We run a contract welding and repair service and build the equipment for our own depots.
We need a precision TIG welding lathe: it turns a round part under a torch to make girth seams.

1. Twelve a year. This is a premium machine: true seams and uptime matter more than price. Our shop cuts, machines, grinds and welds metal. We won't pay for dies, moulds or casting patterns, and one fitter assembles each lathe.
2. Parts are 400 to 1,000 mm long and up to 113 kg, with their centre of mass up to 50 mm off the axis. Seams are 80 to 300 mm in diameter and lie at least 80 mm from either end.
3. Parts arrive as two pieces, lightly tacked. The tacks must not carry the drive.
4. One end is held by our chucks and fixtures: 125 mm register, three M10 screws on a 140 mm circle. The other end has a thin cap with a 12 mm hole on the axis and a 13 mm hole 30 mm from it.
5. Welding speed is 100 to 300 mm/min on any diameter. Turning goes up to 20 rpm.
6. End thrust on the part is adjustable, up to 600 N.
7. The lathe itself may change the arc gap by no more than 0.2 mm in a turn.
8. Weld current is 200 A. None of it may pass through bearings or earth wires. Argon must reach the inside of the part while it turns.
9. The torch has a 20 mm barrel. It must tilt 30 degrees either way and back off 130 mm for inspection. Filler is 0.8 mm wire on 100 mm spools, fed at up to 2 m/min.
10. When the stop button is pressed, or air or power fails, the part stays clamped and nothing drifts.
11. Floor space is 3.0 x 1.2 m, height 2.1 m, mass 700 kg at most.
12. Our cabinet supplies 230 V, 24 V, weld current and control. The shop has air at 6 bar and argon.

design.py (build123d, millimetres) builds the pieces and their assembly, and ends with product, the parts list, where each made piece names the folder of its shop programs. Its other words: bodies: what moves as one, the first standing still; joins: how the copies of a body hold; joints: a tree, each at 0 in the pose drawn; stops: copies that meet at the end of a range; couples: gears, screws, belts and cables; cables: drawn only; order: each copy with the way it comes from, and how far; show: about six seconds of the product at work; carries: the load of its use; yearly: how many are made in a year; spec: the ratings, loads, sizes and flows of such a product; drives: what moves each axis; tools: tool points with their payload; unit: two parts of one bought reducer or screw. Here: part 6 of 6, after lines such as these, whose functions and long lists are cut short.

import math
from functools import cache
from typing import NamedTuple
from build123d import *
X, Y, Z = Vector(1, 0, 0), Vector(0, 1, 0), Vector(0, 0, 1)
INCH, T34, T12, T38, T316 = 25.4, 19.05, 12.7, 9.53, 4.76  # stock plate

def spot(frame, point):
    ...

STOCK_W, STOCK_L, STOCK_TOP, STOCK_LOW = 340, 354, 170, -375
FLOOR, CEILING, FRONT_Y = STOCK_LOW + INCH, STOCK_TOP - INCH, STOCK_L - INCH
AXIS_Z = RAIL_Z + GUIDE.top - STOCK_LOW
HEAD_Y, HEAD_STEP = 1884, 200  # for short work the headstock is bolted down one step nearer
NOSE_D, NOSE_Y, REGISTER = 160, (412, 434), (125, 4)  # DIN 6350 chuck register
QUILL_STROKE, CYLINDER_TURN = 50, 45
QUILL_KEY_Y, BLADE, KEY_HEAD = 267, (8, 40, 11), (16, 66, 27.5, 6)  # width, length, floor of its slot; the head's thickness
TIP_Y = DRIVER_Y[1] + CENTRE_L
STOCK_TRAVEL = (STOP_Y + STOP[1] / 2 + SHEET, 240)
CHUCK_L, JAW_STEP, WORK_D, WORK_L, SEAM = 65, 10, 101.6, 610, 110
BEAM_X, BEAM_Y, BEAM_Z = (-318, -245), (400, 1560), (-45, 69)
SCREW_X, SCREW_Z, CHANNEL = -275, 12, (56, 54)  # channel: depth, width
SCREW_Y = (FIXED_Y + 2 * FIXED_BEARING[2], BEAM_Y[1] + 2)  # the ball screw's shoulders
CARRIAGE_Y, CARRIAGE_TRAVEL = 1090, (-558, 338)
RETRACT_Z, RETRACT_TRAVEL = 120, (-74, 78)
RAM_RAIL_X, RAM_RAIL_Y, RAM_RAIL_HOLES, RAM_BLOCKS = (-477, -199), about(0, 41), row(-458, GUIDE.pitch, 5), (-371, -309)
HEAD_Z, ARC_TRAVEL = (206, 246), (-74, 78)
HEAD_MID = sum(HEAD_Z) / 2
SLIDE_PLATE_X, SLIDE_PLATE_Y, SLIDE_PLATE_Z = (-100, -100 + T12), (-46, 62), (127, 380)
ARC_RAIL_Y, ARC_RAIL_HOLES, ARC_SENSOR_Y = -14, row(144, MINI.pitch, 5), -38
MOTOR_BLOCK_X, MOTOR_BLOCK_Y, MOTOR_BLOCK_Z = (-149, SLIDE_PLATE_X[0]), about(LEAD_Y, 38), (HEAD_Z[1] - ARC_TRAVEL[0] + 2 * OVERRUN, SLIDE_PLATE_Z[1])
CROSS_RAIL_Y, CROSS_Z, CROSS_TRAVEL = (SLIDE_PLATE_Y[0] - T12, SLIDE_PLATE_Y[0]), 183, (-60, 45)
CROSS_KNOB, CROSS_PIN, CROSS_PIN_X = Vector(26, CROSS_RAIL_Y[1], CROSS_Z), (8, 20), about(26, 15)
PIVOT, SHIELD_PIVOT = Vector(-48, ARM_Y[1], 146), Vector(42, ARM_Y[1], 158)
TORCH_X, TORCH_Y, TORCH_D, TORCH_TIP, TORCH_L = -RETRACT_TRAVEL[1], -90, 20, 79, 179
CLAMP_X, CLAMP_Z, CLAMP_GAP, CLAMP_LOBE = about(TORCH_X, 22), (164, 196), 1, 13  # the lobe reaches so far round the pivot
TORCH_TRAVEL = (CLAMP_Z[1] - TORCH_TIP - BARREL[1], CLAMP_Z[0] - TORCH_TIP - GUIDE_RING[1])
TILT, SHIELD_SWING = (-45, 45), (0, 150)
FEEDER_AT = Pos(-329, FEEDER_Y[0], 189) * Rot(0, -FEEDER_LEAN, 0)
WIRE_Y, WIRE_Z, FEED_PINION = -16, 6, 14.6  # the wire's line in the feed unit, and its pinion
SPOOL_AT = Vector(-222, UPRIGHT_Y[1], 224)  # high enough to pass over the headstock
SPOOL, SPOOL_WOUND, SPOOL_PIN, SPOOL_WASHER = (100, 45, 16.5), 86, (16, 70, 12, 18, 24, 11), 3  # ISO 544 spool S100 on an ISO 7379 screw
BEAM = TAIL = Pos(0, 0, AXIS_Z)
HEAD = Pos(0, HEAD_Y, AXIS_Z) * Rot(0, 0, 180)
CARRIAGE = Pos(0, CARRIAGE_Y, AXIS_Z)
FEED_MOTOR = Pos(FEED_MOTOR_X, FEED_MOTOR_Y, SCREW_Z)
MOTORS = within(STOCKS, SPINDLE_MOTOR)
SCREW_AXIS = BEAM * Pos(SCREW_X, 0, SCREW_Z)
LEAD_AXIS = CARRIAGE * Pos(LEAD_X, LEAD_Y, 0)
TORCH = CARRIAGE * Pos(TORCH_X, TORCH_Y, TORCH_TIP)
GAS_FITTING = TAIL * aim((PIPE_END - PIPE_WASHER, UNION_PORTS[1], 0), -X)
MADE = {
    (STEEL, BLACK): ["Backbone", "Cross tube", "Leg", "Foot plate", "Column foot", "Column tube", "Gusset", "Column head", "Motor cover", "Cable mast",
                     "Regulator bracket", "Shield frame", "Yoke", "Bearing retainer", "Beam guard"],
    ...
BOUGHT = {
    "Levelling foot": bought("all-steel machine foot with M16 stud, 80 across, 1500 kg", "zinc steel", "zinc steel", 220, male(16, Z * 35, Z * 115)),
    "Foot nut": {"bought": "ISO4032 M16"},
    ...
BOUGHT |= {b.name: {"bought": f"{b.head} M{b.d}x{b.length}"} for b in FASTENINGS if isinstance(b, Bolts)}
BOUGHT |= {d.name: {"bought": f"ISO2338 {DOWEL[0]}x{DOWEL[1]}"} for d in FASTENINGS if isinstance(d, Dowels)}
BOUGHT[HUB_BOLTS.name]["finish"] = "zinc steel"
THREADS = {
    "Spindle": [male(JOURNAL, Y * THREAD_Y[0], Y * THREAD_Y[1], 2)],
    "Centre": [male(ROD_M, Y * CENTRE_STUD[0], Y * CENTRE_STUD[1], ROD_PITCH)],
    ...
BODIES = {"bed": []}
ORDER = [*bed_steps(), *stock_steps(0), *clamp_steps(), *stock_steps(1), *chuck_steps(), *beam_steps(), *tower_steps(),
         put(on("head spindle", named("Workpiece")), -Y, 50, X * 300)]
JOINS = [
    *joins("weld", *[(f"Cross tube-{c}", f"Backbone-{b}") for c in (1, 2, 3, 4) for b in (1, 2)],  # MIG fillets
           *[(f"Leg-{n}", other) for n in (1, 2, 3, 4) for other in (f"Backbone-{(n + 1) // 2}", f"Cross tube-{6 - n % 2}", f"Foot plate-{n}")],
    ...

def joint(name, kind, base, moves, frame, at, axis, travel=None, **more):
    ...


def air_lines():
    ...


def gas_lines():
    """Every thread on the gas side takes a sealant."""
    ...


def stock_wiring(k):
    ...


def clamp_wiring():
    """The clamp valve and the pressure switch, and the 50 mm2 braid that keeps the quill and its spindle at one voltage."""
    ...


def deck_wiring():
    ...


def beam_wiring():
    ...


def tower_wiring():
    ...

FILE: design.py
# The power source and controller stand in their own cabinet, which is left out. It gives:
#   230 V AC, through a 6 A breaker, a residual current breaker and the stop button's two-channel contactor to the three AC servo drives;
#     switched off, they short their motors' windings, which slows the spindles until their brakes hold them
#   24 V DC, 10 A, through the same contactor in both poles, to the arc distance and wire feed drives, the spindles' brakes and every valve coil
#   24 V DC, 2 A, always on, for the sensors alone (by the junction boards, each fused at 0.5 A) and the camera
#   the weld current, 200 A, which the contactor also cuts; air at 6 bar and argon come from the shop
# Earth: each stock's screw by its multipin connector; the deck's and the beam's by their own wires
# Spindle motors (1.6 A, 5 A peak), encoders and brakes: servo drives 1 and 2, by each stock's multipin connector and its 8 mm cable
# Home sensors: inputs 1 and 2; pressure switch: input 6; clamp valve: outputs 1 and 2, its return shared with the tail's brake; all by the multipin connectors and the stocks' junction boards
# Carriage motor (0.9 A, 2.8 A peak) and encoder: servo drive 3, by its own 8 mm cable
# Carriage limit switches: inputs 3 and 4; retract valve: outputs 3 and 4; by the beam's junction board, whose coil tracks are apart from its sensor supply
# Slide valve: outputs 5 and 6, by the two white cables; lock valve: output 7, and dump valve: the contactor itself, each by its own cable
# Ram switches: inputs 7 and 8, and the stock's stroke encoder: counter 6, each by its own cable
# Arc motor (2 A, 6 A peak) and encoder: DC drive 4; its limit switch: input 5; wire feed motor (1.2 A) and encoder: DC drive 5;
#   these and the camera by shielded leads in the 28 mm sleeve, the feed motor's shield joined to earth in the cabinet only; torch current and gas by their own 35 mm2 lead, on the tower's other side
# Without current nothing strokes: the slide and retract valves close, the dump valve vents the deck's valves, and the rod lock and the spindles' brakes hold;
#   the clamp valve vents its lines, and the air behind both pilot checks holds the quill and keeps the work clamped
# The stock moves and the quill closes only while both buttons of the pendant are held; the check valve keeps the clamp's air if the supply fails
# Spindles and arc run only with clamp pressure and with the ram forward; the ram strokes only with the arc slide up; the stock's place limits the carriage
# Weld return, 200 A, by the headstock alone: chuck, nose plate, spindle, shrunk copper ring, brushes, pigtails, brush cap,
#   35 mm2 cable, insulated weld connector. Liners, belt and side bar insulate each spindle from its earthed housing
CABLES = [*air_lines(), *gas_lines(), *stock_wiring(0), *stock_wiring(1), *clamp_wiring(), *deck_wiring(), *beam_wiring(), *tower_wiring()]
WORK_END = HEAD_Y - NOSE_Y[1] - CHUCK_L - JAW_STEP - WORK_L
SEAM_Y = WORK_END + SEAM
CLAMP_STROKE = 44.2  # the centre seats in the cap's hole 44 mm after the stock has stopped
FEED_TURN, WELD_TILT, ARC_GAP = 1440, 15, 2
TILTED_TIP = spot(Pos(PIVOT) * Rot(0, WELD_TILT, 0) * Pos(-PIVOT), (TORCH_X, TORCH_Y, TORCH_TIP))
product = {
    "name": "Precision TIG welding lathe",
    "yearly": 12,
    "pieces": {**{name: {"folder": name.lower().replace(" ", "_"), "material": material, "finish": finish, **({"threads": THREADS[name]} if name in THREADS else {})}
                  for (material, finish), names in MADE.items() for name in names}, **BOUGHT},
    "bodies": BODIES,
    "joins": JOINS,

    "joints": [
        joint("stock slide", "slide", "bed", "stock", TAIL, (0, STOCK_L / 2, STOCK_LOW), Y, STOCK_TRAVEL),
        joint("tail spindle", "hinge", "stock", "tail spindle", TAIL, Y * FRONT_Y, Y),
        joint("tail motor", "hinge", "stock", "tail motor", MOTORS[0], Y * 0, Y),
        joint("quill", "slide", "tail spindle", "quill", TAIL, Y * QUILL_KEY_Y, Y, (0, QUILL_STROKE)),
        joint("head spindle", "hinge", "bed", "head spindle", HEAD, Y * FRONT_Y, Y),
        joint("head motor", "hinge", "bed", "head motor", MOTORS[1], Y * 0, Y),
        joint("carriage", "slide", "bed", "carriage", CARRIAGE, (BEAM_X[1], 0, SCREW_Z), Y, CARRIAGE_TRAVEL),
        joint("ball screw", "hinge", "bed", "ball screw", SCREW_AXIS, Y * SCREW_Y[0], Y),
        joint("carriage motor", "hinge", "bed", "carriage motor", BEAM * FEED_MOTOR, Y * 0, Y),
        joint("retract", "slide", "carriage", "ram", CARRIAGE, (sum(RAM_BLOCKS) / 2, 0, RETRACT_Z), X, RETRACT_TRAVEL),
        joint("arc distance", "slide", "ram", "arc slide", CARRIAGE, (SLIDE_PLATE_X[0], ARC_RAIL_Y, HEAD_MID), Z, ARC_TRAVEL),
        joint("lead screw", "hinge", "arc slide", "lead screw", LEAD_AXIS, Z * MOTOR_BLOCK_Z[0], Z),
        joint("torch cross", "slide", "arc slide", "cross slide", CARRIAGE, CROSS_KNOB - Y * T12, X, CROSS_TRAVEL, holds_by=["Swivel arm-1", "Cross rail-1"]),
        joint("torch tilt", "hinge", "cross slide", "torch clamp", CARRIAGE, PIVOT, Y, TILT, holds_by=["Friction washer-1", "Swivel arm-1"]),
        joint("torch height", "slide", "torch clamp", "torch", CARRIAGE, (TORCH_X, TORCH_Y, sum(CLAMP_Z) / 2), Z, TORCH_TRAVEL, holds_by=["Clamp cap-1", "Torch-1"]),
        joint("arc shield", "hinge", "cross slide", "shield", CARRIAGE, SHIELD_PIVOT, -Y, SHIELD_SWING, holds_by=["Friction washer-2", "Swivel arm-1"]),
        joint("wire feed", "hinge", "ram", "wire drive", CARRIAGE * FEEDER_AT, Z * -4, Y),
        joint("spool", "hinge", "ram", "spool", CARRIAGE, SPOOL_AT, Y),
    ],
    "stops": [{"joint": "stock slide", "at": STOCK_TRAVEL[0], "between": ["End cover-1", "Stop block-1"]},
              {"joint": "stock slide", "at": STOCK_TRAVEL[1], "between": ["Slide rod-1", "Slide cylinder-1"]},
              *[{"joint": "quill", "at": at, "between": ["Quill rod-1", "Quill cylinder-1"]} for at in (0, QUILL_STROKE)],
              *[{"joint": "retract", "at": at, "between": ["Retract rod-1", "Retract cylinder-1"]} for at in RETRACT_TRAVEL],
              *[{"joint": "torch cross", "at": at, "between": [f"Cross pin-{n}", "Cross rail-1"]} for n, at in enumerate(CROSS_TRAVEL, 1)],
              *[{"joint": "torch height", "at": at, "between": [piece, "Torch clamp-1"]} for piece, at in zip(("Torch-1", "Wire guide-1"), TORCH_TRAVEL)],
              *[{"joint": "torch tilt", "at": at, "between": ["Stop pin-1", "Swivel arm-1"]} for at in TILT],
              *[{"joint": "arc shield", "at": at, "between": ["Stop pin-2", "Swivel arm-1"]} for at in SHIELD_SWING]],
    "couples": [
        {"follows": "tail motor", "drive": "tail spindle", "between": ["Motor pulley-1", "Spindle pulley-1"], "belt": "Spindle belt-1"},
        {"follows": "head motor", "drive": "head spindle", "between": ["Motor pulley-2", "Spindle pulley-2"], "belt": "Spindle belt-2"},
        {"follows": "ball screw", "drive": "carriage", "ratio": -360 / 5, "between": ["Ball screw-1", "Ball nut-1"], "unit": True},
        {"follows": "carriage motor", "drive": "ball screw", "between": ["Carriage motor pulley-1", "Screw pulley-1"], "belt": "Carriage belt-1"},
        {"follows": "lead screw", "drive": "arc distance", "ratio": 360 / 2, "between": ["Lead screw-1", "Lead nut-1"], "unit": True},
    ],
    # The spindles' ratings are what their belts bear; the drives' current limits set the carriage's and the arc slide's; the cylinders' are at 6 bar.
    "drives": [
        {"joint": "head spindle", "by": ["Spindle motor-2", "Spindle motor shaft-2"], "rated": 70, "peak": 120, "speed": 120, "brake": True},
        {"joint": "tail spindle", "by": ["Spindle motor-1", "Spindle motor shaft-1"], "rated": 70, "peak": 120, "speed": 120, "brake": True},
        {"joint": "stock slide", "by": ["Slide cylinder-1", "Slide rod-1"], "rated": 633, "peak": 754, "speed": 100, "brake": True},
        {"joint": "quill", "by": ["Quill cylinder-1", "Quill rod-1"], "rated": 754, "peak": 754, "speed": 50},
        {"joint": "carriage", "by": ["Carriage motor-1", "Carriage motor shaft-1"], "rated": 500, "peak": 1500, "speed": 25},
        {"joint": "retract", "by": ["Retract cylinder-1", "Retract rod-1"], "rated": 247, "peak": 295, "speed": 100},
        {"joint": "arc distance", "by": ["Arc motor-1", "Arc motor shaft-1"], "rated": 100, "peak": 300, "speed": 10},
        {"joint": "wire feed", "by": ["Feed unit-1", "Feed pinion-1"], "rated": 3, "peak": 5, "speed": 330},
    ],
    "tools": [{"on": "Torch-1", "at": list(TORCH.position), "payload_kg": 2},
              {"on": "Chuck-1", "at": [0, WORK_END + WORK_L, AXIS_Z], "payload_kg": 56.5},
              {"on": "Centre-1", "at": [0, TIP_Y, AXIS_Z], "payload_kg": 56.5}],
    "carries": [{"on": ["Chuck-1", "Centre-1"], "newtons": 1110}],
    "cables": CABLES,
    "order": ORDER,
    "show": [
        {"move": {"arc shield": 140, "torch tilt": WELD_TILT, "torch cross": TORCH_X - TILTED_TIP.X, "stock slide": WORK_END - TIP_Y - 40}, "seconds": 1.2},
        {"move": {"quill": CLAMP_STROKE, "carriage": SEAM_Y - CARRIAGE_Y - TORCH_Y, "arc distance": ARC_TRAVEL[1]}, "seconds": 0.8},
        {"move": {"retract": RETRACT_TRAVEL[1], "arc shield": 0}, "seconds": 0.5},
        {"move": {"arc distance": WORK_D / 2 + ARC_GAP - TILTED_TIP.Z}, "seconds": 0.7},
        {"move": {"head spindle": 370, "tail spindle": 370, "wire feed": FEED_TURN, "spool": round(FEED_TURN * FEED_PINION / SPOOL_WOUND)}, "seconds": 3, "steady": True},
        {"move": {"arc distance": ARC_TRAVEL[1]}, "seconds": 0.5},
        {"move": {"retract": RETRACT_TRAVEL[0], "quill": 0}, "seconds": 0.5},
        {"move": {"stock slide": 0, "carriage": 0}, "seconds": 0.8},
    ],
    "spec": {"size": [800, 2300, 1900], "grams": 620000, "volts": 230,
             "flows": [{"of": "argon", "bar": 1, "in": list(spot(GAS_FITTING, Z * 2)), "out": [0, TIP_Y - 2, AXIS_Z]}]},
}
